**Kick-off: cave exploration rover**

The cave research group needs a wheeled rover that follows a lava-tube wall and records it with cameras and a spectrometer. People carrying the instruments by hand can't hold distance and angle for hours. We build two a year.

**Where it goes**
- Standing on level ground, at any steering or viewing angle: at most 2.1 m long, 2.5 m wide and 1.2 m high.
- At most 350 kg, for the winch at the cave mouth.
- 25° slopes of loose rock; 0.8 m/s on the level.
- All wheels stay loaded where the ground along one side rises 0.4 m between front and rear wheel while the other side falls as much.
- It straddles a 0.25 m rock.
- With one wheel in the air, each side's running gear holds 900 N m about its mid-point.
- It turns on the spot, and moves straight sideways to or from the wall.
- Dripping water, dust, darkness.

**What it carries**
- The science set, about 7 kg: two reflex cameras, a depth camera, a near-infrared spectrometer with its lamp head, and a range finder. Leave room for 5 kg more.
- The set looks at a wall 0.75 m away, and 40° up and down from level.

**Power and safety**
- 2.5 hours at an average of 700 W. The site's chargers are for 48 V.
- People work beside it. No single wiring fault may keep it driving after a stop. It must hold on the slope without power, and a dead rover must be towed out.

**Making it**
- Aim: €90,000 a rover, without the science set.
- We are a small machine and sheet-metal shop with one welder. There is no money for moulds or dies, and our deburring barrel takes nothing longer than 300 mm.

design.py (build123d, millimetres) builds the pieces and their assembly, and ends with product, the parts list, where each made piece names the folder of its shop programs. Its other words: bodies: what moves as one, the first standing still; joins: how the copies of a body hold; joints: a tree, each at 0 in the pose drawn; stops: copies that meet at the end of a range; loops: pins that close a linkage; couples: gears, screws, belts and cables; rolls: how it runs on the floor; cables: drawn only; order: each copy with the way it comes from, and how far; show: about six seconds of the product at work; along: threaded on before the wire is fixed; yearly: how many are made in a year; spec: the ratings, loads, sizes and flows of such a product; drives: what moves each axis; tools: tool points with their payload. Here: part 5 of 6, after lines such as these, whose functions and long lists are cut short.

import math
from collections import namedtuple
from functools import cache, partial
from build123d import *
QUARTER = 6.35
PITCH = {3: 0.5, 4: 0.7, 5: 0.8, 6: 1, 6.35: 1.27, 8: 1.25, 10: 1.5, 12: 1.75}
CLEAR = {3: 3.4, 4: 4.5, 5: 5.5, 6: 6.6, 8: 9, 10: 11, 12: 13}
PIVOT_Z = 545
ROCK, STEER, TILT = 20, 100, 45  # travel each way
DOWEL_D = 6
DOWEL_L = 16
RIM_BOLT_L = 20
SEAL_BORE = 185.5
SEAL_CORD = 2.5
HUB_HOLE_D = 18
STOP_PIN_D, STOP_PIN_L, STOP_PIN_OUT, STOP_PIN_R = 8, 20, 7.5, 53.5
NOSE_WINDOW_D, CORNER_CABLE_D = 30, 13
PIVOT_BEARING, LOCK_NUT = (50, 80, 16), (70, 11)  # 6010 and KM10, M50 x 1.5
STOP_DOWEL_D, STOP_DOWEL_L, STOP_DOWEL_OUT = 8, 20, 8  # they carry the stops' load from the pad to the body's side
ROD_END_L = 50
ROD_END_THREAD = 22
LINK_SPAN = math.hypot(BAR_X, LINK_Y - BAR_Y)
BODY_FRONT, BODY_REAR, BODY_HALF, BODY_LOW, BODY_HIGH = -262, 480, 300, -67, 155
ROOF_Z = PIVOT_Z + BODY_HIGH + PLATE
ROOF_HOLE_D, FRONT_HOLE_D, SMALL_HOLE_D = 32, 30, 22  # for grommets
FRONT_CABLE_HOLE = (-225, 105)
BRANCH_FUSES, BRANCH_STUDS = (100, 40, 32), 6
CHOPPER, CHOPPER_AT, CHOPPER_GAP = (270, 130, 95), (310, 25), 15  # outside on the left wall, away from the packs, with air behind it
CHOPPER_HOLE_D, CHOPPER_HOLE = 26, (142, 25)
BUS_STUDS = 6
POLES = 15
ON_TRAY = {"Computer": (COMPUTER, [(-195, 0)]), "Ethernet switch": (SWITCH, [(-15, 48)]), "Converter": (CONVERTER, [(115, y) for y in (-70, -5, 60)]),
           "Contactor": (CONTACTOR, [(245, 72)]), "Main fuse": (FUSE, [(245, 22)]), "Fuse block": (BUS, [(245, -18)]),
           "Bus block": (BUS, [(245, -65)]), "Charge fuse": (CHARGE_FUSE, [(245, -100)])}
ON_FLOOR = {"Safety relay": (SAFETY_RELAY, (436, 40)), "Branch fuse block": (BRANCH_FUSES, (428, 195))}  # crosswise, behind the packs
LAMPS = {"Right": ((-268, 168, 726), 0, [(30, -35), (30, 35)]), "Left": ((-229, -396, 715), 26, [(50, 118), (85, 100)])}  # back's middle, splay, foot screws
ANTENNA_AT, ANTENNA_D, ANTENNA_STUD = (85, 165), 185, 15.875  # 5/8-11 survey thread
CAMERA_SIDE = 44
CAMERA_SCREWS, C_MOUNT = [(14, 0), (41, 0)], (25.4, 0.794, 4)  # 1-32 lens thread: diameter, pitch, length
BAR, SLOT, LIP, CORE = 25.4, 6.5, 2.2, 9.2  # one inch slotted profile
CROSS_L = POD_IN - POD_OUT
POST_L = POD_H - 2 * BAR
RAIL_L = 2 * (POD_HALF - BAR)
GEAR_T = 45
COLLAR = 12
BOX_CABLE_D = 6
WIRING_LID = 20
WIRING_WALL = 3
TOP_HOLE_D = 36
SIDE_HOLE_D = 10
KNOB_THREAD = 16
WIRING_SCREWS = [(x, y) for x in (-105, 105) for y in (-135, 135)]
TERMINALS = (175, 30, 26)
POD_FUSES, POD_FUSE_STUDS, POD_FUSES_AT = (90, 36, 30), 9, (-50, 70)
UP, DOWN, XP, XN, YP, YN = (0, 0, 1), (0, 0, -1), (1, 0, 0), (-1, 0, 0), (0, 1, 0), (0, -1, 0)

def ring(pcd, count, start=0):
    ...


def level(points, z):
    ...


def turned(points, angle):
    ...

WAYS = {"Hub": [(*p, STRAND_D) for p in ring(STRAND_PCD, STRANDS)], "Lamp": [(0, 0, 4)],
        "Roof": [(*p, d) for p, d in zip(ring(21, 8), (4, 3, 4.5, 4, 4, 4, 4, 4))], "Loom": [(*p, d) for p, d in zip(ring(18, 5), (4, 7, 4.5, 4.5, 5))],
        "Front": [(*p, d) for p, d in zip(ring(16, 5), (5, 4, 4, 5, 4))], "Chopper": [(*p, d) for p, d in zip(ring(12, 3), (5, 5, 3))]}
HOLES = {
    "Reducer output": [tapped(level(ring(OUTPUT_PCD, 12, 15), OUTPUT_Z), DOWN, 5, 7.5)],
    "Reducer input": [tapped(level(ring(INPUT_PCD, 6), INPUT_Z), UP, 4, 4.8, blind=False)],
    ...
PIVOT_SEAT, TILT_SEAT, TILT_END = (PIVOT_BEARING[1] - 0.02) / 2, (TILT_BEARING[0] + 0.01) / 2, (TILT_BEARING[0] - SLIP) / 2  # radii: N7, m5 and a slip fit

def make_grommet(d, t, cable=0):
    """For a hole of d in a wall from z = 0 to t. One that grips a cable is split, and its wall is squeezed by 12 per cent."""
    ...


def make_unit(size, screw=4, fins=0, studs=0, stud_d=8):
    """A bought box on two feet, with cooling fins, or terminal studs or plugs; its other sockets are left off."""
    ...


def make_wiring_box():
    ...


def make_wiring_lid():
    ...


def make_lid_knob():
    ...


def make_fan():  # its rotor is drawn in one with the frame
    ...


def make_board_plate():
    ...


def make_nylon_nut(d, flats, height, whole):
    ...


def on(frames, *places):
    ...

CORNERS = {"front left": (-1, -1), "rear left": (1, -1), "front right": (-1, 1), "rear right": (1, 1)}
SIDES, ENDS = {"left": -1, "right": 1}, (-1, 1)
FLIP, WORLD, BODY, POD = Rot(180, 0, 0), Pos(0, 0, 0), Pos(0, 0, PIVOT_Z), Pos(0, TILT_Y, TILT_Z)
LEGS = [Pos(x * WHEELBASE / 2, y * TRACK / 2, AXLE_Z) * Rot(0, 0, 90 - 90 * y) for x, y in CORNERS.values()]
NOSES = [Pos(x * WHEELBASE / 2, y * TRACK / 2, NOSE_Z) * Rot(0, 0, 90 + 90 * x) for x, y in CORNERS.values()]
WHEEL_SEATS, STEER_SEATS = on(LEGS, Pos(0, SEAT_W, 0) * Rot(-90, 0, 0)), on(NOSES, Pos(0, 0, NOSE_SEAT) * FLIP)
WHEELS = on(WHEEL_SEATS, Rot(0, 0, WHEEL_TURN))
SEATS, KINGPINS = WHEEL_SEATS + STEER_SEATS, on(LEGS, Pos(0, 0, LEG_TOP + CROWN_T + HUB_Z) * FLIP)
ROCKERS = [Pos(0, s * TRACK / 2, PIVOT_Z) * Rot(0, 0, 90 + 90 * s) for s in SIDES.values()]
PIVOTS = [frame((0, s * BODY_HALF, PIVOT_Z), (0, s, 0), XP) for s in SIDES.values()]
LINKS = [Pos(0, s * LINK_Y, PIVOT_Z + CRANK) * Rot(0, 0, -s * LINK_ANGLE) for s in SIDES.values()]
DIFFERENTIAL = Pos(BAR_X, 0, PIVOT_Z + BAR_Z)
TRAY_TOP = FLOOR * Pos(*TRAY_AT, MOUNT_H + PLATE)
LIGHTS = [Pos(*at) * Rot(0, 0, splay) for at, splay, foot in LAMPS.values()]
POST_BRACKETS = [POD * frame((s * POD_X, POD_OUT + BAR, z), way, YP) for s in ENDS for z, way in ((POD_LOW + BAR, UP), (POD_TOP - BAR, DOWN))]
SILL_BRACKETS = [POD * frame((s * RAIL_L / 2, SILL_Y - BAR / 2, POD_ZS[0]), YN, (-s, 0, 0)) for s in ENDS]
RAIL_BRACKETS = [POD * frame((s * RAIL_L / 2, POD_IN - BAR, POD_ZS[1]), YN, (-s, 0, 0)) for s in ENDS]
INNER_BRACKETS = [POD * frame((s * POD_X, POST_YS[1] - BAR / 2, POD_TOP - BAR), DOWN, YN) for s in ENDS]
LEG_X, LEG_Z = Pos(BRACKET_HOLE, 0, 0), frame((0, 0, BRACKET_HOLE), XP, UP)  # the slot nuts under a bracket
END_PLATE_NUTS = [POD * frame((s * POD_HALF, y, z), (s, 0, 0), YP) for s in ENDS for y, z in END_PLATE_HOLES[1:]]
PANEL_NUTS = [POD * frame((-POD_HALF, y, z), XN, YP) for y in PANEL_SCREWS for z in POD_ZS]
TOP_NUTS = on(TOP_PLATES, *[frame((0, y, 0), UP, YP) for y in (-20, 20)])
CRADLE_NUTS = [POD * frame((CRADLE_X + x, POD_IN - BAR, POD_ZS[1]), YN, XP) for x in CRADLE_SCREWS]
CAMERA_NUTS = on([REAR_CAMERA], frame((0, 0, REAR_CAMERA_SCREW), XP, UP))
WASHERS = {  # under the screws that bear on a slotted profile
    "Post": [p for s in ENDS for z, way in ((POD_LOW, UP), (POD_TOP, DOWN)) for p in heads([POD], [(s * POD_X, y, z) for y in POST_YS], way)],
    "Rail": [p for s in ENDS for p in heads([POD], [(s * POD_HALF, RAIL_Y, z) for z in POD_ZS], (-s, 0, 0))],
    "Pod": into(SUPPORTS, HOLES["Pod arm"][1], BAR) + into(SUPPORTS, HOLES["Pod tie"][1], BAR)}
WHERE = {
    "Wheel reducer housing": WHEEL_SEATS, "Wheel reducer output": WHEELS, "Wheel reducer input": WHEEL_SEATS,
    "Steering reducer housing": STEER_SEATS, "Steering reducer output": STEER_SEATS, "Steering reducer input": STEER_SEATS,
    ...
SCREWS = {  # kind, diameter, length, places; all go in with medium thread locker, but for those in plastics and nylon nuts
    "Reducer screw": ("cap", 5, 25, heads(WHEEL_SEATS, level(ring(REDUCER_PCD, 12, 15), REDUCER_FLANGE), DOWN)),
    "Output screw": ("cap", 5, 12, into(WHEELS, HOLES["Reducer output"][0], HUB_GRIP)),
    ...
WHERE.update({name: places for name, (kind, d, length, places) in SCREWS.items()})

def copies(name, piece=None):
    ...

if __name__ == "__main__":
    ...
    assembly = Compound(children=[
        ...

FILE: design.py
        *copies("Side grommet", make_grommet(SIDE_HOLE_D, WIRING_WALL)),  # Side grommet
        *copies("Wiring box nut", make_nylon_nut(5, 8, 4.7, 6.2)),  # Wiring box nut
        *copies("Wiring box", make_wiring_box()),  # Wiring box
        *copies("Wiring lid", make_wiring_lid()),  # Wiring lid
        *copies("Lid knob", make_lid_knob()),  # Lid knob
        *copies("Board plate", make_board_plate()),  # Board plate
        *copies("Fan", make_fan()),  # Fan
        *copies("Terminal strip", make_unit(TERMINALS, screw=3, studs=POLES)),  # Terminal strip
        *copies("Pod fuse block", make_unit(POD_FUSES, screw=3, studs=POD_FUSE_STUDS, stud_d=7)),  # Pod fuse block
        *copies("Reducer screw"),  # Reducer screw
        *copies("Output screw"),  # Output screw
        *copies("Brake shaft screw"),  # Brake shaft screw
        *copies("Rotor screw"),  # Rotor screw
        *copies("Reader screw"),  # Reader screw
        *copies("Brake screw"),  # Brake screw
        *copies("Drive screw"),  # Drive screw
        *copies("Cover screw"),  # Cover screw
        *copies("Leg foot screw"),  # Leg foot screw
        *copies("Leg head screw"),  # Leg head screw
        *copies("Leg cover screw"),  # Leg cover screw
        *copies("Hub screw"),  # Hub screw
        *copies("Lid screw"),  # Lid screw
        *copies("Cap screw"),  # Cap screw
        *copies("Shaft screw"),  # Shaft screw
        *copies("Crank screw"),  # Crank screw
        *copies("Bar screw"),  # Bar screw
        *copies("Lug screw"),  # Lug screw
        *copies("Yoke screw"),  # Yoke screw
        *copies("Pivot screw"),  # Pivot screw
        *copies("Clevis screw"),  # Clevis screw
        *copies("Front screw"),  # Front screw
        *copies("Rear screw"),  # Rear screw
        *copies("Floor screw"),  # Floor screw
        *copies("Top screw"),  # Top screw
        *copies("Rear edge screw"),  # Rear edge screw
        *copies("Front edge screw"),  # Front edge screw
        *copies("Support screw"),  # Support screw
        *copies("Battery screw"),  # Battery screw
        *copies("Tray screw"),  # Tray screw
        *copies("Unit screw"),  # Unit screw
        *copies("Board screw"),  # Board screw
        *copies("Front unit screw"),  # Front unit screw
        *copies("Earth screw"),  # Earth screw
        *copies("Sensor shelf screw"),  # Sensor shelf screw
        *copies("Lamp screw"),  # Lamp screw
        *copies("Lamp foot screw"),  # Lamp foot screw
        *copies("Deck post screw"),  # Deck post screw
        *copies("Hanger screw"),  # Hanger screw
        *copies("Lidar screw"),  # Lidar screw
        *copies("Camera screw"),  # Camera screw
        *copies("Deck unit screw"),  # Deck unit screw
        *copies("Probe screw"),  # Probe screw
        *copies("Receiver screw"),  # Receiver screw
        *copies("Post screw"),  # Post screw
        *copies("Rail screw"),  # Rail screw
        *copies("Pod screw"),  # Pod screw
        *copies("End plate screw"),  # End plate screw
        *copies("Panel screw"),  # Panel screw
        *copies("Rear camera screw"),  # Rear camera screw
        *copies("Bracket screw"),  # Bracket screw
        *copies("Tilt housing screw"),  # Tilt housing screw
        *copies("Tilt motor screw"),  # Tilt motor screw
        *copies("Tilt shaft screw"),  # Tilt shaft screw
        *copies("Box shelf screw"),  # Box shelf screw
        *copies("Hood screw"),  # Hood screw
        *copies("Face screw"),  # Face screw
        *copies("Box side screw"),  # Box side screw
        *copies("Tripod screw"),  # Tripod screw
        *copies("Instrument screw"),  # Instrument screw
        *copies("Hood unit screw"),  # Hood unit screw
        *copies("Payload screw"),  # Payload screw
        *copies("Wiring box screw"),  # Wiring box screw
        *copies("Terminal screw"),  # Terminal screw
        *copies("Fan screw"),  # Fan screw
        *copies("Steering stop screw"),  # Steering stop screw
        *copies("Target screw"),  # Target screw
        *copies("Housing screw"),  # Housing screw
        *copies("Side blank screw"),  # Side blank screw
        *copies("Top blank screw"),  # Top blank screw
        *copies("Rocker hatch screw"),  # Rocker hatch screw
        *copies("Hand hole screw"),  # Hand hole screw
        *copies("Door screw"),  # Door screw
        *copies("Roof hatch screw"),  # Roof hatch screw
        *copies("Floor unit screw"),  # Floor unit screw
        *copies("Inverter rail screw"),  # Inverter rail screw
        *copies("Brace screw"),  # Brace screw
        *copies("Connector screw"),  # Connector screw
        *copies("Box terminal screw"),  # Box terminal screw
        *copies("Carrier screw"),  # Carrier screw
        *copies("Bush screw"),  # Bush screw
        *copies("Clip screw"),  # Clip screw
        *copies("Rib screw"),  # Rib screw
        *copies("Pendant screw"),  # Pendant screw
        *copies("Chopper screw"),  # Chopper screw
        *copies("Sill screw"),  # Sill screw
    ])


# ---------------------------------------------------------------- product
T6, H32, T5, STEEL = "aluminium 6061-T6", "aluminium 5052-H32", "aluminium 6063-T6", "alloy steel 42CrMo4"
BARE, BLACK, ANODISED = "aluminium", "black paint", "#1b1b22 anodised"


def folder(name):
    return name.lower().replace(" ", "_")


def made(material, finish, *names):
    return {name: {"folder": folder(name), "material": material, "finish": finish} for name in names}


def thread(d, pitch, start, end, male=False):
    return {"male": male, "d": d, "pitch": pitch, "from": list(start), "to": list(end)}


def bought(what, grams, finish, material="aluminium", holes=None, threads=()):
    taps = [thread(h.d, PITCH[h.d], p, [c + h.depth * a for c, a in zip(p, h.along)]) for h in HOLES.get(holes, []) for p in h.points]
    return {"bought": what, "grams": grams, "finish": finish, "material": material, **({"threads": taps + list(threads)} if taps or threads else {})}


def neck(d):
    return [thread(d, 1.5, (0, 0, 0), (0, 0, -17), True)]


def reducer(use, what):
    return {f"{use} reducer housing": bought(what, 3060, "grey steel", "alloy steel"),
            f"{use} reducer output": bought(what, 900, "bright steel", "bearing steel", "Reducer output"),
            f"{use} reducer input": bought(what, 400, "bright steel", "alloy steel", "Reducer input")}


def of(name, part=0, parts=1):
    """The copies of a piece, or one of several equal shares of them."""
    share = len(WHERE[name]) // parts
    return [f"{name}-{k + 1}" for k in range(part * share, (part + 1) * share)]


def every(names, part=0, parts=1):
    return [copy for name in names.split(", ") for copy in of(name, part, parts)]


def point(place, local=(0, 0, 0)):
    return [round(c, 3) for c in (place * Pos(*local)).position]


def axis(place, local=UP):
    return [round(c, 5) for c in (place * Pos(*local)).position - place.position]


def back(way):
    return [-c for c in way]


def put(what, way=None, travel=60, **more):
    return {"put": what if isinstance(what, list) else [what], **({"from": list(way), "travel": travel} if way else {}), **more}


def group(name, *steps):
    return {"group": name, "steps": [s for step in steps for s in (step if isinstance(step, list) else [step])]}


def along_own(names, local, travel):
    """Steps that bring copies in along an axis of their own."""
    ways = {}
    for copy in names:
        name, number = copy.rsplit("-", 1)
        ways.setdefault(tuple(axis(WHERE[name][int(number) - 1], local)), []).append(copy)
    return [put(some, way, travel) for way, some in ways.items()]


def screw(names, part=0, parts=1, travel=0):
    names = of(names, part, parts) if isinstance(names, str) else names
    return along_own(names, UP, travel or SCREWS[names[0].rsplit("-", 1)[0]][2] + 12)


WHEEL = "all-terrain wheel 20.5 x 6.5-10, knobby tyre on a steel rim 4/156 with cone seats"
BRAKE = "spring-applied holding brake 2 N m, 24 V 20 W, keyed bore 10, on a flange of 76"
TILT_DRIVE = "worm gear motor 24 V 20 W, 1.5 rpm, 20 N m, self-locking, hollow shaft 15, with 5 V absolute encoder, and limit switches with diodes in the motor's lead"
ROD_END = "lined rod end with M12 tapped shank, 19 kN"
INVERTER_NAME = "inverter 48 V to 120 V, 600 W"
LIGHT_BAR = "work light bar, 20 diodes, 24 V 54 W"
LIDAR = "lidar, 32 beams, 12 W, with a motor that spins its head at 600 rpm"
CAMERA = "machine vision camera 3 W, supplied over Ethernet, C mount"
REFLEX = "reflex camera with 35 mm lens and 12 V supply coupler"
NIR_HEAD = "spectrometer head 24 V 30 W: infrared lamp, six-band LED camera, fibre port"
NIR = "near-infrared spectrometer 1590 to 3400 nm, 24 V 15 W"
PROBE = "air temperature and humidity probe 12 V"
ENCLOSURE = "polycarbonate enclosure 336 x 270 x 108 with clear lid"
STOP = "emergency stop button with long M22 neck, mushroom 40, twist release, 2 NC"
MOTOR = "frameless torque motor kit 100 x 15, 48 V, 2.4 N m at 15 A, 2700 rpm, Hall sensors"
SERVO = "servo drive 48 V (80 V at most), 15 A, 30 A peak, CAN, two-channel safe torque off, with three keyed, latching plugs"
KING_RING = "sealed crossed roller bearing RB 9016 UU, 90 x 130 x 16, C 25.5 kN, C0 45.4 kN"
LEG_CONNECTOR = "round keyed push-pull connector pair, 15 across, sealed: 2 x 20 A and 10 x 2 A"
STANDARD = {"cap": "ISO4762", "button": "ISO7380", "flat": "ISO10642"}

PIECES = {
    **made(T6, BARE, "Motor can", "Rotor hub", "Hub drum", "Hub cover", "Hub plate", "Leg", "Leg top", "Steering housing", "Pivot pad", "Pivot housing",
           "Stop yoke", "Stop lug", "Differential bar", "Bar clevis", "Body side", "Body front", "Body rear", "Body floor",
           "Deck", "Lower deck", "Deck hanger", "Pod arm", "Pod tie", "End plate", "Tilt housing", "Box side", "Box shelf", "Camera rail",
           "Battery door", "Bearing carrier", "Plain body side", "Rear rib"),
    **made("aluminium 7075-T6", BARE, "Output hub", "Kingpin"),
    **made(H32, BARE, "Steering lid", "Rocker inner side", "Rocker outer side", "Rocker top", "Rocker belly", "Bulkhead", "Electronics tray", "Sensor shelf",
           "Stop plate", "Target plate", "Box hood", "Box face", "Rocker hatch", "Hand hole cover", "Lower brace"),
    **made(H32, BLACK, "Leg cover", "Left lamp bracket", "Right lamp bracket", "Pod panel", "Computer cradle", "Board plate", "Upper brace"),
    **made(T6, "dark grey paint", "Body top"),
    **made(H32, "dark grey paint", "Roof hatch"),
    **made("rubber EPDM", "black rubber", "Hatch gasket"),
    **made("foam", "black rubber", "Lid gasket", "Cap gasket", "Door gasket"),  # closed-cell EPDM
    **made(T5, BARE, "Conduit"),
    **made(T5, ANODISED, "Deck post", "Pod cross bar", "Pod post", "Pod rail", "Pod sill", "Inverter rail"),
    **made(STEEL, "zinc steel", "Pivot shaft", "Bar pin"),
    **made(STEEL, "blackened steel", "Brake shaft"),
    **made("structural steel S355", "blackened steel", "Bearing spacer"),
    **made("stainless steel 303", "stainless steel", "Link spacer", "Drive bush", "Front tilt shaft", "Rear tilt shaft"),
    **made("stainless steel 304", "stainless steel", "Cable tube", "Link rod", "Steering stop"),
    **made("phosphor bronze", "bronze", "Bar bush"),
    **made("PA12", "black plastic", "Cable cap"),
    **made("FR4", "green plastic", "Stop board", "Driver board"),
    **reducer("Wheel", "strain wave reducer, hollow unit 32, 80 to 1, 118 N m, bore 36"),
    **reducer("Steering", "strain wave reducer, hollow unit 32, 100 to 1, 137 N m, bore 36"),
    "Stator": bought(MOTOR, 510, "copper", "laminated silicon steel, copper"),
    "Rotor": bought(MOTOR, 180, "nickel", "steel ring with neodymium magnets"),
    "Encoder ring": bought("absolute encoder magnet ring 39, bore 20", 18, "blackened steel", "stainless steel"),
    "Encoder reader": bought("absolute encoder read head, 18 bit, 5 V", 4, "green plastic", "FR4"),
    "Servo drive": bought(SERVO, 90, "black plastic"), "Drive plug": bought(SERVO, 6, "green plastic", "PA6"),
    "Brake body": bought(BRAKE, 764, "zinc steel", "mild steel S235"), "Brake disc": bought(BRAKE, 53, "blackened steel", "steel"),
    "Brake key": bought("parallel key DIN 6885 A 3 x 3 x 12", 1, "steel", "steel C45"),
    "Tilt key": bought("parallel key DIN 6885 A 5 x 5 x 25", 5, "steel", "steel C45"),
    "Cover seal": {"bought": f"ORING {SEAL_BORE}x{SEAL_CORD}", "material": "rubber NBR"},
    "Tyre": bought(WHEEL, 4200, "#2e2e2e rubber", "rubber NR"), "Rim": bought(WHEEL, 2300, BLACK, "steel DC01"),
    "Pivot bearing outer": bought("sealed ball bearing 6010-2RS, 50 x 80 x 16", 170, "steel", "bearing steel"),
    "Pivot bearing inner": bought("sealed ball bearing 6010-2RS, 50 x 80 x 16", 90, "steel", "bearing steel"),
    "Tilt bearing outer": {"bought": "BEARING 6002"}, "Tilt bearing inner": {"bought": "BEARING 6002"},
    "Kingpin bearing outer": bought(KING_RING, 480, "steel", "bearing steel"), "Kingpin bearing inner": bought(KING_RING, 270, "steel", "bearing steel"),
    "Leg plug": bought(LEG_CONNECTOR, 30, "nickel", "brass"), "Leg socket": bought(LEG_CONNECTOR, 30, "nickel", "brass"),
    "Plug clip": bought("P-clip 15 x 12 for an M4 screw", 2, "black plastic", "PA6"),
    "Tab washer": bought("lock washer MB10, DIN 5406", 16, "steel", "steel"),
    "Lock nut": bought("bearing lock nut KM10, M50 x 1.5", 140, "steel", "steel", threads=[thread(50, 1.5, (0, 0, 0), (0, 0, LOCK_NUT[1]))]),
    "Rod end": bought(ROD_END, 85, "zinc steel", "steel", threads=[thread(12, 1.75, (0, 0, -ROD_END_L), (0, 0, ROD_END_THREAD - ROD_END_L))]),
    "Rod end ball": bought(ROD_END, 25, "chrome", "bearing steel"),
    "Dowel": {"bought": f"ISO2338 {DOWEL_D}x{DOWEL_L}"}, "Link lock nut": {"bought": "ISO4035 M12"}, "Wiring box nut": {"bought": "ISO7040 M5"},
    **{f"{name} dowel": {"bought": f"ISO2338 {DOWEL_D}x{DOWEL_L}"} for name in ("Foot", "Head")},
    **{f"{name} dowel": {"bought": f"ISO2338 {STOP_DOWEL_D}x{STOP_DOWEL_L}"} for name in ("Lug", "Yoke", "Pivot")},
    "Stop pin": bought(f"hardened dowel pin ISO 8734, {STOP_PIN_D} m6 x {STOP_PIN_L}", 8, "steel", "bearing steel"),
    "Rim screw": bought("wheel bolt M10 x 20, 10.9, with 60 degree cone seat", 30, "zinc steel", "steel",
                        threads=[thread(10, 1.5, (0, 0, -4.6), (0, 0, -RIM_BOLT_L), True)]),
    "Target boss": bought("hexagon base 24 x 11 for a magnetic survey target, tapped M4", 42, "zinc steel", "steel", "Target boss"),
    "Tow eye": bought("eye bolt DIN 580 M10", 110, "zinc steel", "steel", threads=[thread(10, 1.5, (0, 0, 0), (0, 0, -17), True)]),
    "Vent filter": bought("dust filter mat 236 x 150 x 5 with adhesive rim", 15, "grey felt", "felt"),
    "Pin nut": {"bought": "ISO7040 M16"}, "Pin washer": {"bought": "ISO7089 M16"},
    "Buffer": bought("polyurethane stop buffer 40 x 10, 90 Shore A, with one M8 stud", 32, "black rubber", "TPU",
                     threads=[thread(8, 1.25, (0, 0, 0), (0, 0, -9), True)]),
    "Tray mount": bought("rubber mount 20 x 15, M6 stud and tapped hole", 14, "black rubber", "rubber NR", "Tray mount",
                         [thread(6, 1, (0, 0, 0), (0, 0, -6), True)]),
    "Board spacer": bought("hexagon standoff M3 x 15 + 6, male and female", 3, "brass", "brass", "Board spacer", [thread(3, 0.5, (0, 0, 0), (0, 0, -6), True)]),
    "Battery": bought("lithium iron phosphate battery 48 V 22 Ah, with protection board, thermistor, handle, shrouded plugs and four M6 inserts", 15000,
                      "black plastic", "ABS", "Battery"),
    "Computer": bought("fanless computer 12 V 60 W with two CAN ports, powered serial ports and relay outputs", 2100, ANODISED),
    "Ethernet switch": bought("Ethernet switch 12 V, 8 ports, which supply 60 W in all", 250, "dark blue paint", "steel"),
    "Converter": bought("DC converter 48 V in, 300 W, output set to 24 or 12 V, fused", 380, BARE),
    "Contactor": bought("contactor 48 V 200 A, coil 24 V with suppressor, with precharge and a mirror contact", 430, "black plastic", "PA6-GF30"),
    "Main fuse": bought("fuse 100 A 80 V in its holder", 120, "black plastic", "PA6-GF30"),
    "Bus block": bought("bus block 150 A, two poles, with four keyed plugs: 48 V on slow 30 A fuses of 80 V, CAN, two torque-off channels and brake pair", 220,
                        "red plastic", "PA6-GF30"),
    "Charge fuse": bought("fuse 10 A 80 V in its holder", 30, "black plastic", "PA6-GF30"),
    "Safety relay": bought("safety relay 24 V with contact expander, PL e: four two-channel inputs with cross-fault test, monitored reset, "
                           "five doubled, force-guided 6 A paths", 420, "yellow plastic", "PA6-GF30"),
    "Brake chopper": bought("brake chopper with sealed resistor in a ventilated guard with heat shield: clamps the bus at 57.6 V, takes 1 kW steady "
                            "and 2.8 kW for 10 s, with thermal switch", 3000, BARE),
    "Release socket": bought("tow battery panel socket M16, four poles, 24 V 5 A, with cap", 25, "yellow plastic", "PA6", threads=neck(16)),
    "Release pendant": bought("hold-to-run pendant in its holder: three-position enabling switch, reset button and 3 m of coiled lead", 350, "yellow plastic", "PA6"),
    "Pendant gland": bought("cable gland M16 with long thread, for a lead of 5", 8, "black plastic", "PA6", threads=neck(16)),
    "Branch fuse block": bought("blade fuse block 32 V, two circuits: 12 V on 7.5 and 7.5 A, 24 V on 7.5 and 3 A", 110, "black plastic", "PA6-GF30"),
    "Pod fuse block": bought("blade fuse block 32 V, eight ways: 3 x 5 A, 4 x 3 A and 1 A", 120, "black plastic", "PA6-GF30"),
    "Pod connector": bought("sealed, keyed hybrid connector pair in its latching housing: 2 x 16 A, 6 x 4 A and Ethernet", 160, "black plastic", "PA6-GF30"),
    "Box terminals": bought("terminal strip, 6 poles, 10 A", 50, "black plastic", "PA6"),
    "Fuse block": bought("fuse block 80 V, four ways: 3 x 10 A and 20 A", 180, "black plastic", "PA6-GF30"),
    "Earth lug": bought("bare ring terminal 4 mm2, M5", 1.5, "tin", "copper"),
    "Stop button": bought(STOP, 60, "red plastic", "PA6", threads=neck(22)),
    "Isolator": bought("battery isolator switch 48 V 150 A", 150, "red plastic", "PA6", threads=neck(22)),
    "Switch nut": bought("panel nut M22 x 1.5", 4, "grey plastic", "PA6", threads=[thread(22, 1.5, (0, 0, 0), (0, 0, 5))]),
    "Socket nut": bought("panel nut M16 x 1.5", 2, "grey plastic", "PA6", threads=[thread(16, 1.5, (0, 0, 0), (0, 0, 4))]),
    "Inverter case": bought(INVERTER_NAME, 2500, "#33363f paint", holes="Inverter case"), "Inverter band": bought(INVERTER_NAME, 100, "#1238b8 paint"),
    "Radio": bought("wireless access point 6 W, supplied over Ethernet", 220, "white plastic", "ABS", "Radio"),
    "Buzzer": bought("warning buzzer 12 V with M6 stud", 40, "black plastic", "ABS", threads=[thread(6, 1, (0, 0, 0), (0, 0, -6), True)]),
    "Data socket": bought("Ethernet panel socket M16 with cap", 25, "green plastic", "PA6", threads=neck(16)),
    "Charge socket": bought("charging panel socket M16, 58 V 10 A, with cap", 25, "blue plastic", "PA6", threads=neck(16)),
    "Service socket": bought("panel socket M16, 24 V 5 A, with cap", 25, "red plastic", "PA6", threads=neck(16)),
    "Cable tie": {**bought("cable tie 4.8 x 200, nylon, 220 N", 1.5, "black plastic", "PA6"), "flexible": True},
    **{f"{name} washer": bought("large washer ISO7093 M6, 18 x 1.6", 2.8, "zinc steel", "mild steel") for name in WASHERS},
    "Ground sensor": bought("optical ground speed sensor 12 V", 130, "black plastic", "ABS", "Ground sensor"),
    "Light bar housing": bought(LIGHT_BAR, 950, BLACK, holes="Light bar housing"), "Light bar reflector": bought(LIGHT_BAR, 80, "white plastic", "PC"),
    "Lidar base": bought(LIDAR, 450, BARE, holes="Lidar base"), "Lidar head": bought(LIDAR, 550, BARE),
    "Antenna": bought("satellite survey antenna 185 mm, 5/8-11", 500, "white plastic", "ASA", threads=[thread(ANTENNA_STUD, 2.309, (0, 0, 0), (0, 0, 22))]),
    "Antenna bolt": bought("hexagon bolt 5/8-11 x 7/8", 65, "stainless steel", "stainless steel",
                           threads=[thread(ANTENNA_STUD, 2.309, (0, 0, 0), (0, 0, -22), True)]),
    "Camera body": bought(CAMERA, 130, "#6a2238 paint", holes="Camera body",
                          threads=[thread(*C_MOUNT[:2], (0, 0, CAMERA_SIDE / 2), (C_MOUNT[2] + 2, 0, CAMERA_SIDE / 2))]),
    "Camera lens": bought("wide angle lens 3.5 mm, C mount", 420, BLACK, threads=[thread(*C_MOUNT[:2], (0, 0, 0), (0, 0, -C_MOUNT[2]), True)]),
    "Inertial unit": bought("inertial measuring unit 12 V 5 W", 650, "white paint"), "Satellite receiver": bought("satellite receiver 12 V 3 W", 450, BARE),
    "Air probe": bought(PROBE, 25, "white plastic", "ABS"), "Air sensor": bought(PROBE, 25, "#1c62d8 plastic", "ABS"),
    "Stop receiver": bought("radio stop receiver 24 V, 2 NC", 350, "black plastic", "ABS"),
    "Slot nut": bought("slot nut M5 for 6.5 slots", 4, "zinc steel", "steel", threads=[thread(5, 0.8, (0, 0, -0.7), (0, 0, -LIP - 3.5))]),
    "Corner bracket": bought("gusseted corner bracket 40 for one inch profiles", 30, BARE),
    "Payload computer": bought("payload computer 24 V 60 W", 3000, BLACK, holes="Payload computer"),
    "Strap": {**bought("hook and loop strap 38 wide", 35, "red fabric", "fabric"), "flexible": True},
    "Tilt motor": bought(TILT_DRIVE, 1400, BARE),
    "Tilt motor sleeve": bought(TILT_DRIVE, 150, "steel", "steel",
                                threads=[thread(5, 0.8, (-13, 0, GEAR_T + COLLAR / 2), (-TILT_END, 0, GEAR_T + COLLAR / 2))]),
    "Set screw": {"bought": "ISO4026 M5x6"}, "Rear camera": bought("reversing camera 12 V 2 W on its bracket", 110, "black plastic", "ABS"),
    "Long LED strip": bought("adhesive strip light 24 V 9 W, three rows of diodes, 506 long", 40, "#fff0c0 plastic", "FR4"),
    "Short LED strip": bought("adhesive strip light 24 V 6 W, three rows of diodes, 316 long", 25, "#ffcf70 plastic", "FR4"),
    "Reflex camera": bought(REFLEX, 1450, "black plastic", "magnesium", "Reflex camera"),
    **{f"{place} grommet": bought(f"edge grommet for a {d} hole in a wall of {t}", 2, "black rubber", "rubber EPDM")
       for place, d, t in (("Plate", SMALL_HOLE_D, QUARTER), ("Top", TOP_HOLE_D, WIRING_WALL), ("Side", SIDE_HOLE_D, WIRING_WALL))},
    "Window grommet": bought(f"split sealing grommet for a cable of {CORNER_CABLE_D} in a {NOSE_WINDOW_D} hole", 7, "black rubber", "rubber EPDM"),
    "Box grommet": bought(f"split sealing grommet for a cable of {BOX_CABLE_D} in a {SMALL_HOLE_D} hole", 5, "black rubber", "rubber EPDM"),
    **{f"{place} grommet": bought(f"split sealing grommet for a {d} hole, with ways of " + ", ".join(str(way[2]) for way in WAYS[place]), 7, "black rubber",
                                  "rubber EPDM")
       for place, d in (("Hub", HUB_HOLE_D), ("Roof", ROOF_HOLE_D), ("Loom", ROOF_HOLE_D), ("Lamp", ROOF_HOLE_D), ("Front", FRONT_HOLE_D),
                        ("Chopper", CHOPPER_HOLE_D))},
    "Spectrometer head": bought(NIR_HEAD, 1500, BARE, holes="Spectrometer head"), "Spectrometer lamp": bought(NIR_HEAD, 150, "brass"),
    "Spectrometer LEDs": bought(NIR_HEAD, 60, "yellow plastic"), "Spectrometer lens": bought(NIR_HEAD, 70, BLACK),
    "Spectrometer base": bought(NIR, 1100, BARE, holes="Spectrometer base"), "Spectrometer case": bought(NIR, 700, "#e0a000 paint"),
    "Depth camera": bought("depth camera 5 V 3 W on its mount", 110, BARE, holes="Depth camera"),
    "Lamp supply": bought("instrument supply and data hub, 24 V in, 5 and 12 V out, 60 W", 600, "white paint", holes="Lamp supply"),
    "Range finder": bought("laser range finder 5 V on its arm", 45, BARE, holes="Range finder"),
    "Wiring box": bought(ENCLOSURE, 1150, "#b4b4aa plastic", "PC", "Wiring box"), "Wiring lid": bought(ENCLOSURE + ": lid", 480, "clear", "PC"),
    "Lid knob": bought("enclosure lid screw M8, plastic", 5, "white plastic", "PA6",
                       threads=[thread(8, 1.25, (0, 0, -WIRING_LID), (0, 0, -WIRING_LID - KNOB_THREAD), True)]),
    "Fan": bought("fan 80 x 15, 24 V 2 W", 60, "black plastic", "PBT-GF30", "Fan"),
    "Terminal strip": bought(f"terminal strip, {POLES} poles, 30 A", 150, "black plastic", "PA6"),
    **{name: {"bought": f"{STANDARD[kind]} M{d}x{length}"} for name, (kind, d, length, places) in SCREWS.items() if d in CLEAR},
    "Tripod screw": bought("socket cap screw 1/4-20 x 9/16", 7, "stainless steel", "stainless steel",
                           threads=[thread(6.35, 1.27, (0, 0, 0), (0, 0, -14.3), True)]),
}

# What moves as one. Actuators 1 to 4 drive the wheels, 5 to 8 steer.
STILL = "Motor can, Stator, Encoder reader, Reader screw, Servo drive, Drive plug, Drive screw"
TURNING, SPINNING = "Dowel, Hub screw", "Rotor hub, Rotor"
BODIES = {"body": ["Body floor-1"], "differential bar": every("Differential bar, Bar bush, Bar screw") + of("Link spacer", 1, 2) + of("Rod end ball")[1::2]}
JOINTS, COUPLES, MOTORS, LOOPS = [], [], [], []
for k, side in enumerate(SIDES):
    BODIES[f"{side} rocker"] = (every("Rocker inner side, Rocker outer side, Rocker top, Rocker belly, Bulkhead, Pivot pad, Pivot shaft, Shaft screw, "
                                      "Crank screw, Stop lug, Lug screw, Buffer, Pivot bearing inner, Bearing spacer, Tab washer, Lock nut, "
                                      "Lug dowel, Conduit, Rocker hatch, Rocker hatch screw, Hand hole cover, Hand hole screw, Side blank screw, "
                                      "Top blank screw, Housing screw, Window grommet, Steering stop, Steering stop screw, "
                                      "Bearing carrier, Carrier screw, Kingpin bearing outer, Lid gasket, Cap gasket, "
                                      "Steering housing, Steering lid, Lid screw, Cable cap, Cap screw, Steering reducer housing", k, 2)
                                      + every(STILL, 2 + k, 4) + of("Link spacer", k, 4) + of("Rod end ball", 2 * k, 4))
    BODIES[f"{side} link"] = every("Link rod, Rod end, Link lock nut", k, 2)
    JOINTS += [{"name": f"{side} rocker", "type": "hinge", "on": "body", "moves": f"{side} rocker", "at": point(PIVOTS[k]), "axis": YP, "range": [-ROCK, ROCK],
                "holds_by": "load"},  # the ground sets it
               {"name": f"{side} link", "type": "ball", "on": f"{side} rocker", "moves": f"{side} link", "at": point(LINKS[k]), "axis": YP}]
    LOOPS += [{"type": "ball", "between": [f"{side} link", "differential bar"], "at": point(LINKS[k], (LINK_SPAN, 0, 0)), "axis": UP}]
JOINTS += [{"name": "differential", "type": "hinge", "on": "body", "moves": "differential bar", "at": point(DIFFERENTIAL), "axis": UP}]

# At every angle of rocker and steering together, the left tyres clear the pod and its wiring box by 100 or more.
for k, corner in enumerate(CORNERS):
    rocker, leg, wheel = corner.split()[1] + " rocker", f"{corner} leg", f"{corner} wheel"
    BODIES[leg] = (every("Leg, Leg top, Leg cover, Leg foot screw, Leg head screw, Leg cover screw, Hub drum, Hub cover, Cover seal, Hub grommet, "
                         "Cover screw, Brake body, Brake screw, Wheel reducer housing, Steering reducer output, Cable tube, "
                         "Foot dowel, Head dowel, Stop pin, Reducer screw, Kingpin, Drive bush, Bush screw, Kingpin bearing inner, "
                         "Leg plug, Leg socket, Plug clip, Clip screw", k, 4)
                   + every(STILL, k, 8) + every(TURNING + ", Encoder ring", 4 + k, 8))
    BODIES[wheel] = every("Tyre, Rim, Rim screw, Hub plate, Wheel reducer output, Output hub, Output screw", k, 4) + every(TURNING, k, 8)
    BODIES[f"{wheel} rotor"] = every("Wheel reducer input, Brake shaft, Brake shaft screw, Brake key, Brake disc", k, 4) + every(SPINNING + ", Encoder ring", k,
        8)
    BODIES[f"{corner} steering rotor"] = every("Steering reducer input, Rotor screw", k, 4) + every(SPINNING, 4 + k, 8)
    # Wheel: 2.4 N m x 80 x 0.7 = 134 N m, held to the reducer's 118; the drive's 30 A give 265; 2700 rpm / 80 = 200 degrees a second, 0.9 m/s.
    # Steering: 2.4 N m x 100 x 0.7 = 168 N m, held to the reducer's 137.
    for use, name, base, link, at, way, ratio, n, more, rating in (
            ("Steering", f"{corner} steering", rocker, leg, point(STEER_SEATS[k]), UP, -100, 5 + k, {"range": [-STEER, STEER]},
             {"rated": 137, "peak": 333, "speed": 60}),
            ("Wheel", wheel, leg, wheel, point(LEGS[k]), YN, -80, 1 + k, {}, {"rated": 118, "peak": 265, "speed": 200, "brake": True})):
        JOINTS += [{"name": name, "type": "hinge", "on": base, "moves": link, "at": at, "axis": way, **more},
                   {"name": f"{name} rotor", "type": "hinge", "on": base, "moves": f"{name} rotor", "at": at, "axis": way}]
        COUPLES += [{"follows": f"{name} rotor", "drive": name, "ratio": ratio, "between": [f"{use} reducer input-{k + 1}", f"{use} reducer output-{k + 1}"],
                     "unit": True}]
        MOTORS += [{"joint": name, "by": [f"Stator-{n}", f"Rotor-{n}"], **rating}]
BODIES["instrument box"] = every("Box side, Box shelf, Box hood, Box face, Long LED strip, Short LED strip, Camera rail, Reflex camera, "
                                 "Box grommet, Spectrometer head, Spectrometer lamp, Spectrometer LEDs, Spectrometer lens, "
                                 "Spectrometer base, Spectrometer case, Depth camera, Lamp supply, Range finder, Box terminals, Box terminal screw, "
                                 "Front tilt shaft, Rear tilt shaft, Tilt key, Tilt bearing inner, Tilt motor sleeve, Set screw, "
                                 "Tilt shaft screw, Box shelf screw, Hood screw, Face screw, Box side screw, Tripod screw, Instrument screw, Hood unit screw")
JOINTS += [{"name": "pod tilt", "type": "hinge", "on": "body", "moves": "instrument box", "at": point(POD), "axis": XN, "range": [-TILT, TILT]}]
MOTORS += [{"joint": "pod tilt", "by": ["Tilt motor-1", "Tilt motor sleeve-1"], "rated": 20, "peak": 35, "speed": 9,
            "brake": True}]
BODIES["lidar head"] = ["Lidar head-1"]
JOINTS += [{"name": "lidar", "type": "hinge", "on": "body", "moves": "lidar head", "at": point(WHERE["Lidar head"][0]), "axis": UP}]
MOTORS += [{"joint": "lidar", "by": ["Lidar base-1", "Lidar head-1"], "rated": 0.02, "peak": 0.05, "speed": 3600}]


def pairs(first, second, how):
    return [[a, b, how] for a, b in zip(first, second)]


JOINS = [
    *pairs(of("Stator"), of("Motor can"), "glue"), *pairs(of("Rotor"), of("Rotor hub"), "glue"),  # retaining compound
    *pairs(of("Encoder ring"), every("Brake shaft, Cable tube"), "glue"), *pairs(of("Cable tube"), of("Kingpin"), "press"),
    *[[f"Rocker {side} side-{k + 1}", other, "weld"] for k in range(2) for side in ("inner", "outer")
      for other in every("Rocker top, Rocker belly, Steering housing", k, 2)],  # TIG
    *[[f"Rocker inner side-{k + 1}", other, "weld"] for k in range(2) for other in every("Bulkhead, Pivot pad", k, 2)],
    *[[strip, other, "weld"] for k in range(2) for strip in every("Rocker top, Rocker belly", k, 2) for other in every("Bulkhead, Steering housing", k, 2)],
    *pairs(of("Dowel"), every("Output hub, Kingpin"), "press"), *pairs(of("Plug clip"), of("Leg socket"), "clamp"),
    ["Bar bush-1", "Differential bar-1", "press"],
    *[[dowel, seat, "press"] for name, holder in (("Foot dowel", "Hub cover"), ("Head dowel", "Leg"), ("Stop pin", "Leg top"), ("Lug dowel", "Pivot pad"),
                                                  ("Yoke dowel", "Pivot housing"), ("Pivot dowel", "Body side, Plain body side"))
      for k, seat in enumerate(every(holder)) for dowel in of(name, k, len(every(holder)))],
    *[[tube, web, "weld"] for k, tube in enumerate(of("Conduit")) for web in of("Bulkhead", k, 4)], ["Vent filter-1", "Body floor-1", "glue"],
    *pairs(of("Hub grommet"), of("Hub cover"), "press"), ["Front grommet-1", "Body front-1", "press"],
    ["Chopper grommet-1", "Body side-1", "press"],  # rubber plugs, larger than their holes
    *[[plug, "Body top-1", "press"] for plug in every("Roof grommet, Loom grommet, Lamp grommet")],
    *[[strip, "Box face-1", "glue"] for strip in every("Long LED strip, Short LED strip")],
    ["Strap-1", "Payload computer-1", "tie"], *[[tie, "Upper brace-1", "tie"] for tie in of("Cable tie")],  # closed by hook and loop, and by a ratchet
    *pairs(of("Pivot bearing outer")[1::2], of("Pivot housing"), "press"),
    *pairs(of("Tilt bearing inner"), every("Front tilt shaft, Rear tilt shaft"), "press"),
]


def actuator(n):
    """Builds actuator n of the eight; the first four are the wheels'."""
    k, out = n % 4, axis(SEATS[n])
    rear, use = back(out), "Wheel" if n < 4 else "Steering"
    middle = ([put(of("Brake shaft", k, 4), rear), *screw("Brake shaft screw", k, 4)] if n < 4 else [*screw("Rotor screw", k, 4),
        put(of("Cable tube", k, 4), rear, 120)])
    brake = [put(of("Brake key", k, 4), axis(SEATS[n], XP), 10), put(every("Brake body, Brake disc", k, 4), rear), *screw("Brake screw", k, 4)] if n < 4 else []
    output = ([put(of("Output hub", k, 4), out), *screw("Output screw", k, 4)] if n < 4
              else [put(of("Kingpin", k, 4), out), put(of("Drive bush", k, 4), out, 30), *screw("Bush screw", k, 4)])
    return [group(f"stator {n + 1}", put(of("Motor can", n, 8)), put(of("Encoder reader", n, 8), out, 70), screw("Reader screw", n, 8),
                  put(of("Stator", n, 8), out, 70)),
            group(f"actuator {n + 1}", put(every(f"{use} reducer housing, {use} reducer output, {use} reducer input", k, 4)),
                  output, put(of("Dowel", n, 8), out, 20),
                  put(of("Rotor hub", n, 8), rear), put(of("Rotor", n, 8), rear), middle, put(of("Encoder ring", n, 8), rear),
                  put(f"@stator {n + 1}", rear, 110), brake)]


def corner_groups(k):
    """The flanges of reducer, can and drum go together with flange sealant. The wheel's lead is plugged at its drive, and its slim socket led out through
    cover and leg, before the hub is shut."""
    out = axis(WHEEL_SEATS[k])
    return [*actuator(k), *actuator(4 + k),
            group(f"cover {k + 1}", put(of("Hub cover", k, 4)), put(of("Cover seal", k, 4), out, 20), put(of("Hub grommet", k, 4), out, 30),
                  put(every("Servo drive, Drive plug", k, 8), out), screw("Drive screw", k, 8), put(of("Foot dowel", k, 4), back(out), 20)),
            group(f"leg {k + 1}", put(of("Hub drum", k, 4)), put(f"@actuator {k + 1}", out, 120), screw("Reducer screw", k, 4),
                  put(f"@cover {k + 1}", back(out)), screw("Cover screw", k, 4),
                  put(of("Leg", k, 4), back(out)), screw("Leg foot screw", k, 4), put(of("Head dowel", k, 4), UP, 20)),
            group(f"leg connector {k + 1}", put(every("Leg plug, Leg socket", k, 4)), put(of("Plug clip", k, 4), DOWN, 50)),
            group(f"leg top {k + 1}", put(of("Leg top", k, 4)), put(of("Stop pin", k, 4), UP, 25)),
            group(f"wheel {k + 1}", put(every("Rim, Tyre", k, 4)), put(of("Hub plate", k, 4), out), screw("Rim screw", k, 4, 70))]


def rocker_group(k):
    inboard = axis(ROCKERS[k], YP)
    steps = [put(of("Rocker inner side", k, 2)), put(of("Pivot pad", k, 2), inboard), put(of("Bulkhead", k, 2), back(inboard), 170),
             *along_own(of("Conduit", k, 2), UP, 520), put(of("Rocker top", k, 2), UP), put(of("Rocker belly", k, 2), DOWN),
             put(of("Rocker outer side", k, 2), back(inboard)), *along_own(of("Steering housing", k, 2), XN, 60), *screw("Housing screw", k, 2),
             *screw("Side blank screw", k, 2), *screw("Top blank screw", k, 2), put(of("Pivot shaft", k, 2), inboard), *screw("Shaft screw", k, 2),
             put(of("Lug dowel", k, 2), inboard, 20), put(of("Stop lug", k, 2), inboard), *screw("Lug screw", k, 2), *along_own(of("Buffer", k, 2), UP, 20)]
    for c in (2 * k, 2 * k + 1):
        steps += [put(of("Window grommet", c, 4), path=[[20 * a for a in axis(NOSES[c], XN)], [0, 0, 60]]),
                  put(f"@actuator {5 + c}", DOWN, 140), put(of("Bearing carrier", c, 4), DOWN), *screw("Carrier screw", c, 4, 80),
                  put(every("Kingpin bearing outer, Kingpin bearing inner", c, 4), DOWN, 30), put(of("Steering stop", c, 4), DOWN),
                  *screw("Steering stop screw", c, 4), put(every("Servo drive, Drive plug", 4 + c, 8), UP), *screw("Drive screw", 4 + c, 8),
                  # the upper lead goes down the cable tube, slim plug first, and is laid in the leg top's slot
                  put(f"@leg top {c + 1}", DOWN), *screw("Hub screw", 4 + c, 8), put(f"@leg {c + 1}", DOWN), *screw("Leg head screw", c, 4),
                  put(f"@leg connector {c + 1}", inboard, 70), *screw("Clip screw", c, 4, 70),
                  put(of("Leg cover", c, 4), inboard, 80), *screw("Leg cover screw", c, 4),
                  # the corner cable is drawn in and plugged, and then the housing is shut
                  put(of("Lid gasket", c, 4), UP), put(of("Steering lid", c, 4), UP), *screw("Lid screw", c, 4),
                  put(of("Cap gasket", c, 4), UP), put(of("Cable cap", c, 4), UP), *screw("Cap screw", c, 4)]
    steps += [put(of("Rocker hatch", k, 2), UP), *screw("Rocker hatch screw", k, 2),
              put(of("Hand hole cover", k, 2), back(inboard)), *screw("Hand hole screw", k, 2)]
    return group(f"rocker {k + 1}", steps)


def link_group(k):
    ends, balls, nuts = (of(name, k, 2) for name in ("Rod end", "Rod end ball", "Link lock nut"))
    return group(f"link {k + 1}", put(of("Link rod", k, 2)),
                 *[[put(nuts[e], way, 40), put([ends[e], balls[e]], way, 40)] for e, way in enumerate((axis(LINKS[k], XN), axis(LINKS[k], XP)))])


def nuts(places):
    return [f"Slot nut-{[point(p) for p in WHERE['Slot nut']].index(point(place)) + 1}" for place in places]


def end_frame(e):
    brackets, bars = POST_BRACKETS[2 * e:2 * e + 2] + [INNER_BRACKETS[e]], of("Pod cross bar", e, 2)
    in_bars = (END_PLATE_NUTS[5 * e:5 * e + 5] + on(brackets, LEG_X) + on([RAIL_BRACKETS[e], SILL_BRACKETS[e]], LEG_Z)
               + (TOP_NUTS[4:] if e else TOP_NUTS[:4] + PANEL_NUTS))
    in_post = on(brackets, LEG_Z)
    return group(f"end frame {e + 1}", put(bars[0]), put(of("Pod post", e, 2), UP), [put(nut, UP, POST_L) for nut in nuts(in_post)],
                 put(bars[1], UP),
                 [put(nut, YN, CROSS_L) for nut in nuts(sorted(in_bars, key=lambda p: -p.position.Y))], along_own(of("Post washer", e, 2), UP, 10),
                 screw("Post screw", e, 2),
                 put(of("Corner bracket", e, 5), YP), screw("Bracket screw", e, 5, 70),
                 put(of("Corner bracket", 8 + e, 10), YN), screw("Bracket screw", 8 + e, 10, 70),
                 put(of("End plate", e, 2), (ENDS[e], 0, 0)), screw("End plate screw", e, 2))


ORDER = [
    *[g for k in range(4) for g in corner_groups(k)], rocker_group(0), rocker_group(1), link_group(0), link_group(1),
    group("ground sensor", put("Sensor shelf-1"), put("Ground sensor-1", DOWN), screw(of("Sensor shelf screw")[2:])),
    group("front", put("Body front-1"), put(every("Inverter case, Inverter band"), XN), put(every("Radio, Buzzer, Data socket, Charge socket"), XN),
          screw("Front unit screw"), put(of("Socket nut")[:2], XP), put("Earth lug-1", XN), screw("Earth screw"), put("Front grommet-1", XN, 20),
          put("Inverter rail-1", DOWN), screw("Inverter rail screw"), put("@ground sensor", XN), screw(of("Sensor shelf screw")[:2])),
    group("rear", put("Body rear-1"), put("Bar clevis-1", XP), screw("Clevis screw"), put("Rear rib-1", XP), screw("Rib screw"),
          put(every("Tow eye, Release socket, Pendant gland, Release pendant"), XP), put(of("Socket nut")[3:], XN, 25), screw("Pendant screw")),
    *[group(f"pack {k + 1}", put(of("Battery door", k, 2)), put(of("Battery", k, 2), UP), screw("Battery screw", k, 2),
            put(of("Door gasket", k, 2), UP, 180)) for k in range(2)],
    group("bar", put("Differential bar-1"), put("Bar bush-1", UP)),
    group("tray", put("Electronics tray-1"), put(every(", ".join(ON_TRAY)) + of("Board spacer", 0, 4), UP), screw("Unit screw"), put("Stop board-1", UP),
          screw("Board screw", 0, 4)),
    group("lower deck", put("Lower deck-1"), put(of("Camera body"), UP), screw("Camera screw"), put(of("Camera lens"), XN),
          put(every("Inertial unit, Satellite receiver, Deck hanger"), UP), screw("Deck unit screw"), screw("Hanger screw", 1, 2)),
    group("deck", put("Deck-1"), put(every("Lidar base, Lidar head"), UP), screw("Lidar screw"), put("Antenna-1", UP), put("Antenna bolt-1", DOWN),
          put(every("Air probe, Air sensor"), DOWN), screw("Probe screw"),
          put("@lower deck", DOWN), screw("Hanger screw", 0, 2), put(of("Deck post"), DOWN), screw("Deck post screw", 0, 2),
          put(nuts(CAMERA_NUTS), DOWN, 150), put("Rear camera-1", XP), screw("Rear camera screw"), put("Body top-1", DOWN), screw("Deck post screw", 1, 2),
          put(every("Roof grommet, Loom grommet, Lamp grommet"), DOWN, 20), put("Stop button-3", UP, 70), put("Switch nut-4", DOWN, 50)),
    *[group(f"lamp {k + 1}", put(every("Light bar housing, Light bar reflector", k, 2)), put(f"{side} lamp bracket-1", axis(LIGHTS[k], XP)),
            screw("Lamp screw", k, 2)) for k, side in enumerate(LAMPS)],
    group("shelf", put("Box shelf-1"), put(every("Spectrometer head, Spectrometer lamp, Spectrometer LEDs, Spectrometer lens"), UP),
          put(every("Spectrometer base, Spectrometer case"), UP), screw("Instrument screw"), put("Box terminals-1", UP), screw("Box terminal screw")),
    group("hood", put("Box hood-1"), put(every("Depth camera, Lamp supply"), DOWN), screw("Hood unit screw")),
    end_frame(0), end_frame(1), group("target", put("Target plate-1"), put("Target boss-1", UP), screw("Target screw")),
    group("top rail", put("Pod rail-2"), [put(nut, XP, RAIL_L) for nut in nuts(sorted(CRADLE_NUTS + on(RAIL_BRACKETS, LEG_X), key=lambda p: p.position.X))],
          put("Computer cradle-1", YN), screw(of("Panel screw")[10:]),
          put("Payload computer-1", YN, 120), screw("Payload screw"), put("Strap-1", in_place="wound"), put(of("Corner bracket", 3, 5), YN),
          screw(of("Bracket screw", 3, 5)[::2], travel=70)),
    group("sill", put("Pod sill-1"), [put(nut, (s, 0, 0), 60) for nut, s in zip(nuts(on(SILL_BRACKETS, LEG_X)), ENDS)], put(of("Corner bracket", 2, 5), YN),
          screw(of("Bracket screw", 2, 5)[::2], travel=70)),
    group("pod", put("Camera rail-1"), put(of("Reflex camera"), UP), screw("Tripod screw"), put("Box side-1", XN), put("Box side-2", XP),
          [put(copy, (s, 0, 0), 20) for copy, s in zip(of("Box grommet"), ENDS)], put("Range finder-1", YN), screw("Box side screw"),
          put("@shelf", DOWN, 150), screw("Box shelf screw"), put("@hood", UP, 320), screw("Hood screw"), put("Box face-1", YN), screw("Face screw"),
          put(every("Long LED strip, Short LED strip"), YN, 20),
          put("Front tilt shaft-1", XN), put("Rear tilt shaft-1", XP), screw("Tilt shaft screw"),
          *[[put(of("Tilt housing", e, 2), (s, 0, 0), 90), put(every("Tilt bearing outer, Tilt bearing inner", e, 2), (s, 0, 0), 90)]
            for e, s in enumerate(ENDS)], put("Tilt key-1", YP, 10),
          put("@end frame 1", XN), screw("Tilt housing screw"), put("@end frame 2", XP, 110), put(every("Tilt motor, Tilt motor sleeve"), XP),
          screw("Tilt motor screw"), put("Set screw-1", YN, 20),
          put("Pod rail-1", YP), put("@top rail", YP, 160), put("@sill", YN), along_own(of("Rail washer"), UP, 10), screw("Rail screw"), screw("Sill screw"),
          put("Plate grommet-1", XN, 20),
          [put(copy, path=[[-40 * s, 0, 0], out]) for k, out in ((2, [0, -60, 0]), (3, [0, 0, 60])) for copy, s in zip(of("Bracket screw", k, 5)[1::2], ENDS)],
          put("Pod panel-1", XN), put(["Stop plate-1", "Target plate-2"], UP), put("@target", UP), screw(of("Panel screw")[:10]), put("Stop button-2", UP, 70),
          put("Switch nut-3", DOWN, 50),
          put("Wiring box-1", XN), put("Board plate-1", XN, 110), screw("Wiring box screw"),
          [put(nut, path=[[30, 0, 0], [0, 0, math.copysign(200, z)]]) for nut, (y, z) in zip(of("Wiring box nut"), WIRING_SCREWS)],
          put("Top grommet-1", UP, 20), put("Side grommet-1", YN, 20), put("Service socket-1", DOWN, 30), put("Socket nut-3", UP, 25), put("Fan-1", XN, 110),
          screw("Fan screw"), put(of("Board spacer")[4:] + every("Terminal strip, Pod fuse block"), XN, 110), screw("Terminal screw"),
          put(of("Driver board"), XN, 110), screw(of("Board screw")[4:]), put("Wiring lid-1", XN), put(of("Lid knob"), XN)),
    # the body's plates go together with flange sealant
    put("Body floor-1"), put(every("Vent filter, Safety relay, Branch fuse block"), UP), *screw("Floor unit screw"),
    put(every("Body side, Plain body side"), UP), *screw("Floor screw"), put("Chopper grommet-1", YN, 25), put("Brake chopper-1", YN), *screw("Chopper screw"),
    *along_own(of("Pivot dowel"), UP, 20), *along_own(of("Pivot housing"), UP, 30), *screw("Pivot screw"), *along_own(of("Yoke dowel"), UP, 20),
    put(every("Pod arm, Pod tie"), YN), *screw("Support screw"), put("Lower brace-1", DOWN), put("Upper brace-1", UP), *screw("Brace screw"),
    put("Pod connector-1", UP), *screw("Connector screw"),
    put("@rear", XP), *screw("Rear screw"), *screw("Rear edge screw", 0, 2),
    *[step for k, s in enumerate(SIDES.values()) for step in (
        put(every("Pivot bearing outer, Pivot bearing inner", 2 * k + 1, 4), (0, s, 0), 30),
        put(of("Stop yoke", k, 2), (0, s, 0), 30), *screw("Yoke screw", k, 2), put(f"@rocker {k + 1}", (0, s, 0), 260),
        put(of("Bearing spacer", k, 2), (0, -s, 0), 200), put(every("Pivot bearing outer, Pivot bearing inner", 2 * k, 4), (0, -s, 0), 40),
        put(of("Tab washer", k, 2), (0, -s, 0), 30), put(of("Lock nut", k, 2), (0, -s, 0), 30))],
    put("@bar", XP, 100), put("Bar pin-1", UP, 100), put("Pin washer-1", DOWN), put("Pin nut-1", DOWN), put(of("Link spacer", 1, 2), UP, 20),
    *[step for k, s in enumerate(SIDES.values()) for step in (put(of("Link spacer", k, 4), (0, -s, 0), 20), put(f"@link {k + 1}", (0, -s, 0), 30))],
    *screw("Crank screw"), *screw("Bar screw"),
    put("@front", XN), *screw("Front screw"), *screw("Front edge screw"), put(["Isolator-1", "Stop button-1"], XP), put(of("Switch nut")[:2], XN, 45),
    put(of("Tray mount"), UP), put("@tray", UP, 230), *screw("Tray screw"),
    put("@deck", UP), *screw("Top screw"), *screw("Rear edge screw", 1, 2), put("Stop receiver-1", UP), *screw("Receiver screw"), put("@lamp 1", UP),
    put("@lamp 2", UP), *screw("Lamp foot screw"),
    put("Hatch gasket-1", UP, 30), put("Roof hatch-1", UP, 30), *screw("Roof hatch screw"),
    put("@pack 1", DOWN, 180), put("@pack 2", DOWN, 180), *screw("Door screw"),
    put("@pod", YN), put(of("Pod washer"), UP, 10), *screw("Pod screw"), put(of("Cable tie"), in_place="wound"),
    *[step for k in range(4) for step in (put(f"@wheel {k + 1}", axis(WHEELS[k]), 190), *screw("Hub screw", k, 8))],
]


def way(body, place, *points):
    return [(body, (place * Pos(*p)).position) for p in points]


def fixed(*points, place=WORLD):
    return way("body", place, *points)


def rounded(corners, radius):
    """Body, point and direction at each end of a line along corners of (body, point), and of its bends, which have a radius where there is room."""
    ways = [(b - a).normalized() for (_, a), (_, b) in zip(corners, corners[1:])]
    rooms = [(b - a).length * (0.9 if k in (0, len(ways) - 1) else 0.5) for k, ((_, a), (_, b)) in enumerate(zip(corners, corners[1:]))]
    through = [(*corners[0], ways[0])]
    for k, (body, p) in enumerate(corners[1:-1]):
        reach = min(radius * math.tan(math.radians(ways[k].get_angle(ways[k + 1])) / 2), rooms[k], rooms[k + 1])
        through += [stop for stop in ((body, p - ways[k] * reach, ways[k]),
            (body, p + ways[k + 1] * reach, ways[k + 1])) if (stop[1] - through[-1][1]).length > 0.5]
    return through + [(*corners[-1], ways[-1])]


def strand(d, colour, through):
    return {"d": d, "finish": f"{colour} plastic", "through": [[body, [round(c, 1) for c in p], [round(c, 3) for c in v]] for body, p, v in through]}


def cable(d, colour, corners, bend=3.1):
    return strand(d, colour, rounded(corners, bend * d))


def loose(d, colour, corners):
    return cable(d, colour, corners, bend=60)


def bundle(d, colours, pcd, corners, side):
    """Loose wires side by side on a circle; the first starts towards side."""
    line, sides = rounded(corners, 3.1 * d + pcd / 2), [Vector(*side)]
    for (_, _, a), (_, _, b) in zip(line, line[1:]):
        sides.append(sides[-1] - (a + b) * (sides[-1].dot(b) / (1 + a.dot(b))))
    return [strand(d, colour, [(body, p + n * x + v.cross(n) * y, v) for (body, p, v), n in zip(line, sides)])
            for colour, (x, y) in zip(colours, ring(pcd, len(colours)))]


def twisted(d, wires, corners, lay=40):
    """Wires of (colour, pole) that rise from the terminal strip, and are then laid round each other along a smooth line."""
    line, r = Spline(*[p for body, p in corners]), 0.53 * d / math.sin(math.pi / len(wires))
    count, laid = round(4 * line.length / lay), []
    for n, (colour, k) in enumerate(wires):
        points = [(line.location_at(i / count) * Rot(0, 0, 90 * i + 360 * n / len(wires)) * Pos(r, 0, 0)).position for i in range(count + 1)]
        start = rounded(in_wiring(pole(k), raised(pole(k), 62 + 2 * n)) + [("body", points[0] - line.tangent_at(0) * 14), ("body", points[0])], 3.1 * d)
        laid.append(strand(d, colour, start + [("body", points[i], (points[min(i + 1, count)] - points[i - 1]).normalized()) for i in range(1, count + 1)]))
    return laid


def terminal(name, copy=0, dx=0, dy=0):
    """A point on top of a unit in the body."""
    return tuple(point(WHERE[name][copy], (dx, dy, {**ON_TRAY, **ON_FLOOR}[name][0][2])))


def stud(name, k):
    count = BUS_STUDS if name.endswith("block") else 2
    return terminal(name, dx=ON_TRAY[name][0][0] * ((k + 0.5) / count - 0.5))


def branch(k):
    """A stud of the branch fuse block: 12 V in, computer, switch; 24 V in, stop board, right light bar."""
    return terminal("Branch fuse block", dx=BRANCH_FUSES[0] * ((k + 0.5) / BRANCH_STUDS - 0.5))


def to_branch(unit, k, z):
    """From a unit on the tray, round the rear pack, to the branch fuse block."""
    return arch(unit, branch(k), z, (404 + 4 * k, -32), (404 + 4 * k, branch(k)[1] - 30))


def flank(name, dx, dy):
    """A point on a unit's top, beside its studs."""
    return raised(terminal(name, 0, dx, dy), TRAY_TOP.position.Z + ON_TRAY[name][0][2] - 10)


def raised(p, z):
    return (*p[:2], z)


def beside(p, dx, dy):
    return (p[0] + dx, p[1] + dy, *p[2:])


def arch(a, b, z, *between):
    return fixed(a, raised(a, z), *level(between, z), raised(b, z), b)


def to_roof(start, z, grommet, k, *beyond):
    """From a unit, under the roof at a height, and up through a way of one of its grommets."""
    hole = beside(point(WHERE[f"{grommet} grommet"][0])[:2], *WAYS[grommet][k][:2])
    return fixed(start, raised(start, z), (*hole, z), (*hole, ROOF_Z + 4 + 3.5 * WAYS[grommet][k][2]), *beyond)


def to_front(start, z, k, out, *beyond):
    """From the tray, and so far out through a way of the front grommet."""
    hole = beside((FRONT_CABLE_HOLE[0], PIVOT_Z + FRONT_CABLE_HOLE[1]), *WAYS["Front"][k][:2])
    return fixed(start, raised(start, z), (BODY_FRONT + 45, *hole), (BODY_FRONT - out, *hole), *beyond)


def to_chopper(start, z, k):
    """From the tray, out through a way of the left wall's grommet, to the chopper's front end."""
    x, height = beside((CHOPPER_HOLE[0], PIVOT_Z + CHOPPER_HOLE[1]), *WAYS["Chopper"][k][:2])
    out = -BODY_HALF - 40 - 8 * k
    return fixed(start, raised(start, z), (x, 55 - BODY_HALF, height), (x, out, height), (CHOPPER_AT[0] - CHOPPER[0] / 2, out, height))


def round_can(r, z, *angles):
    return [(*turned([(r, 0)], a)[0], z) for a in angles]
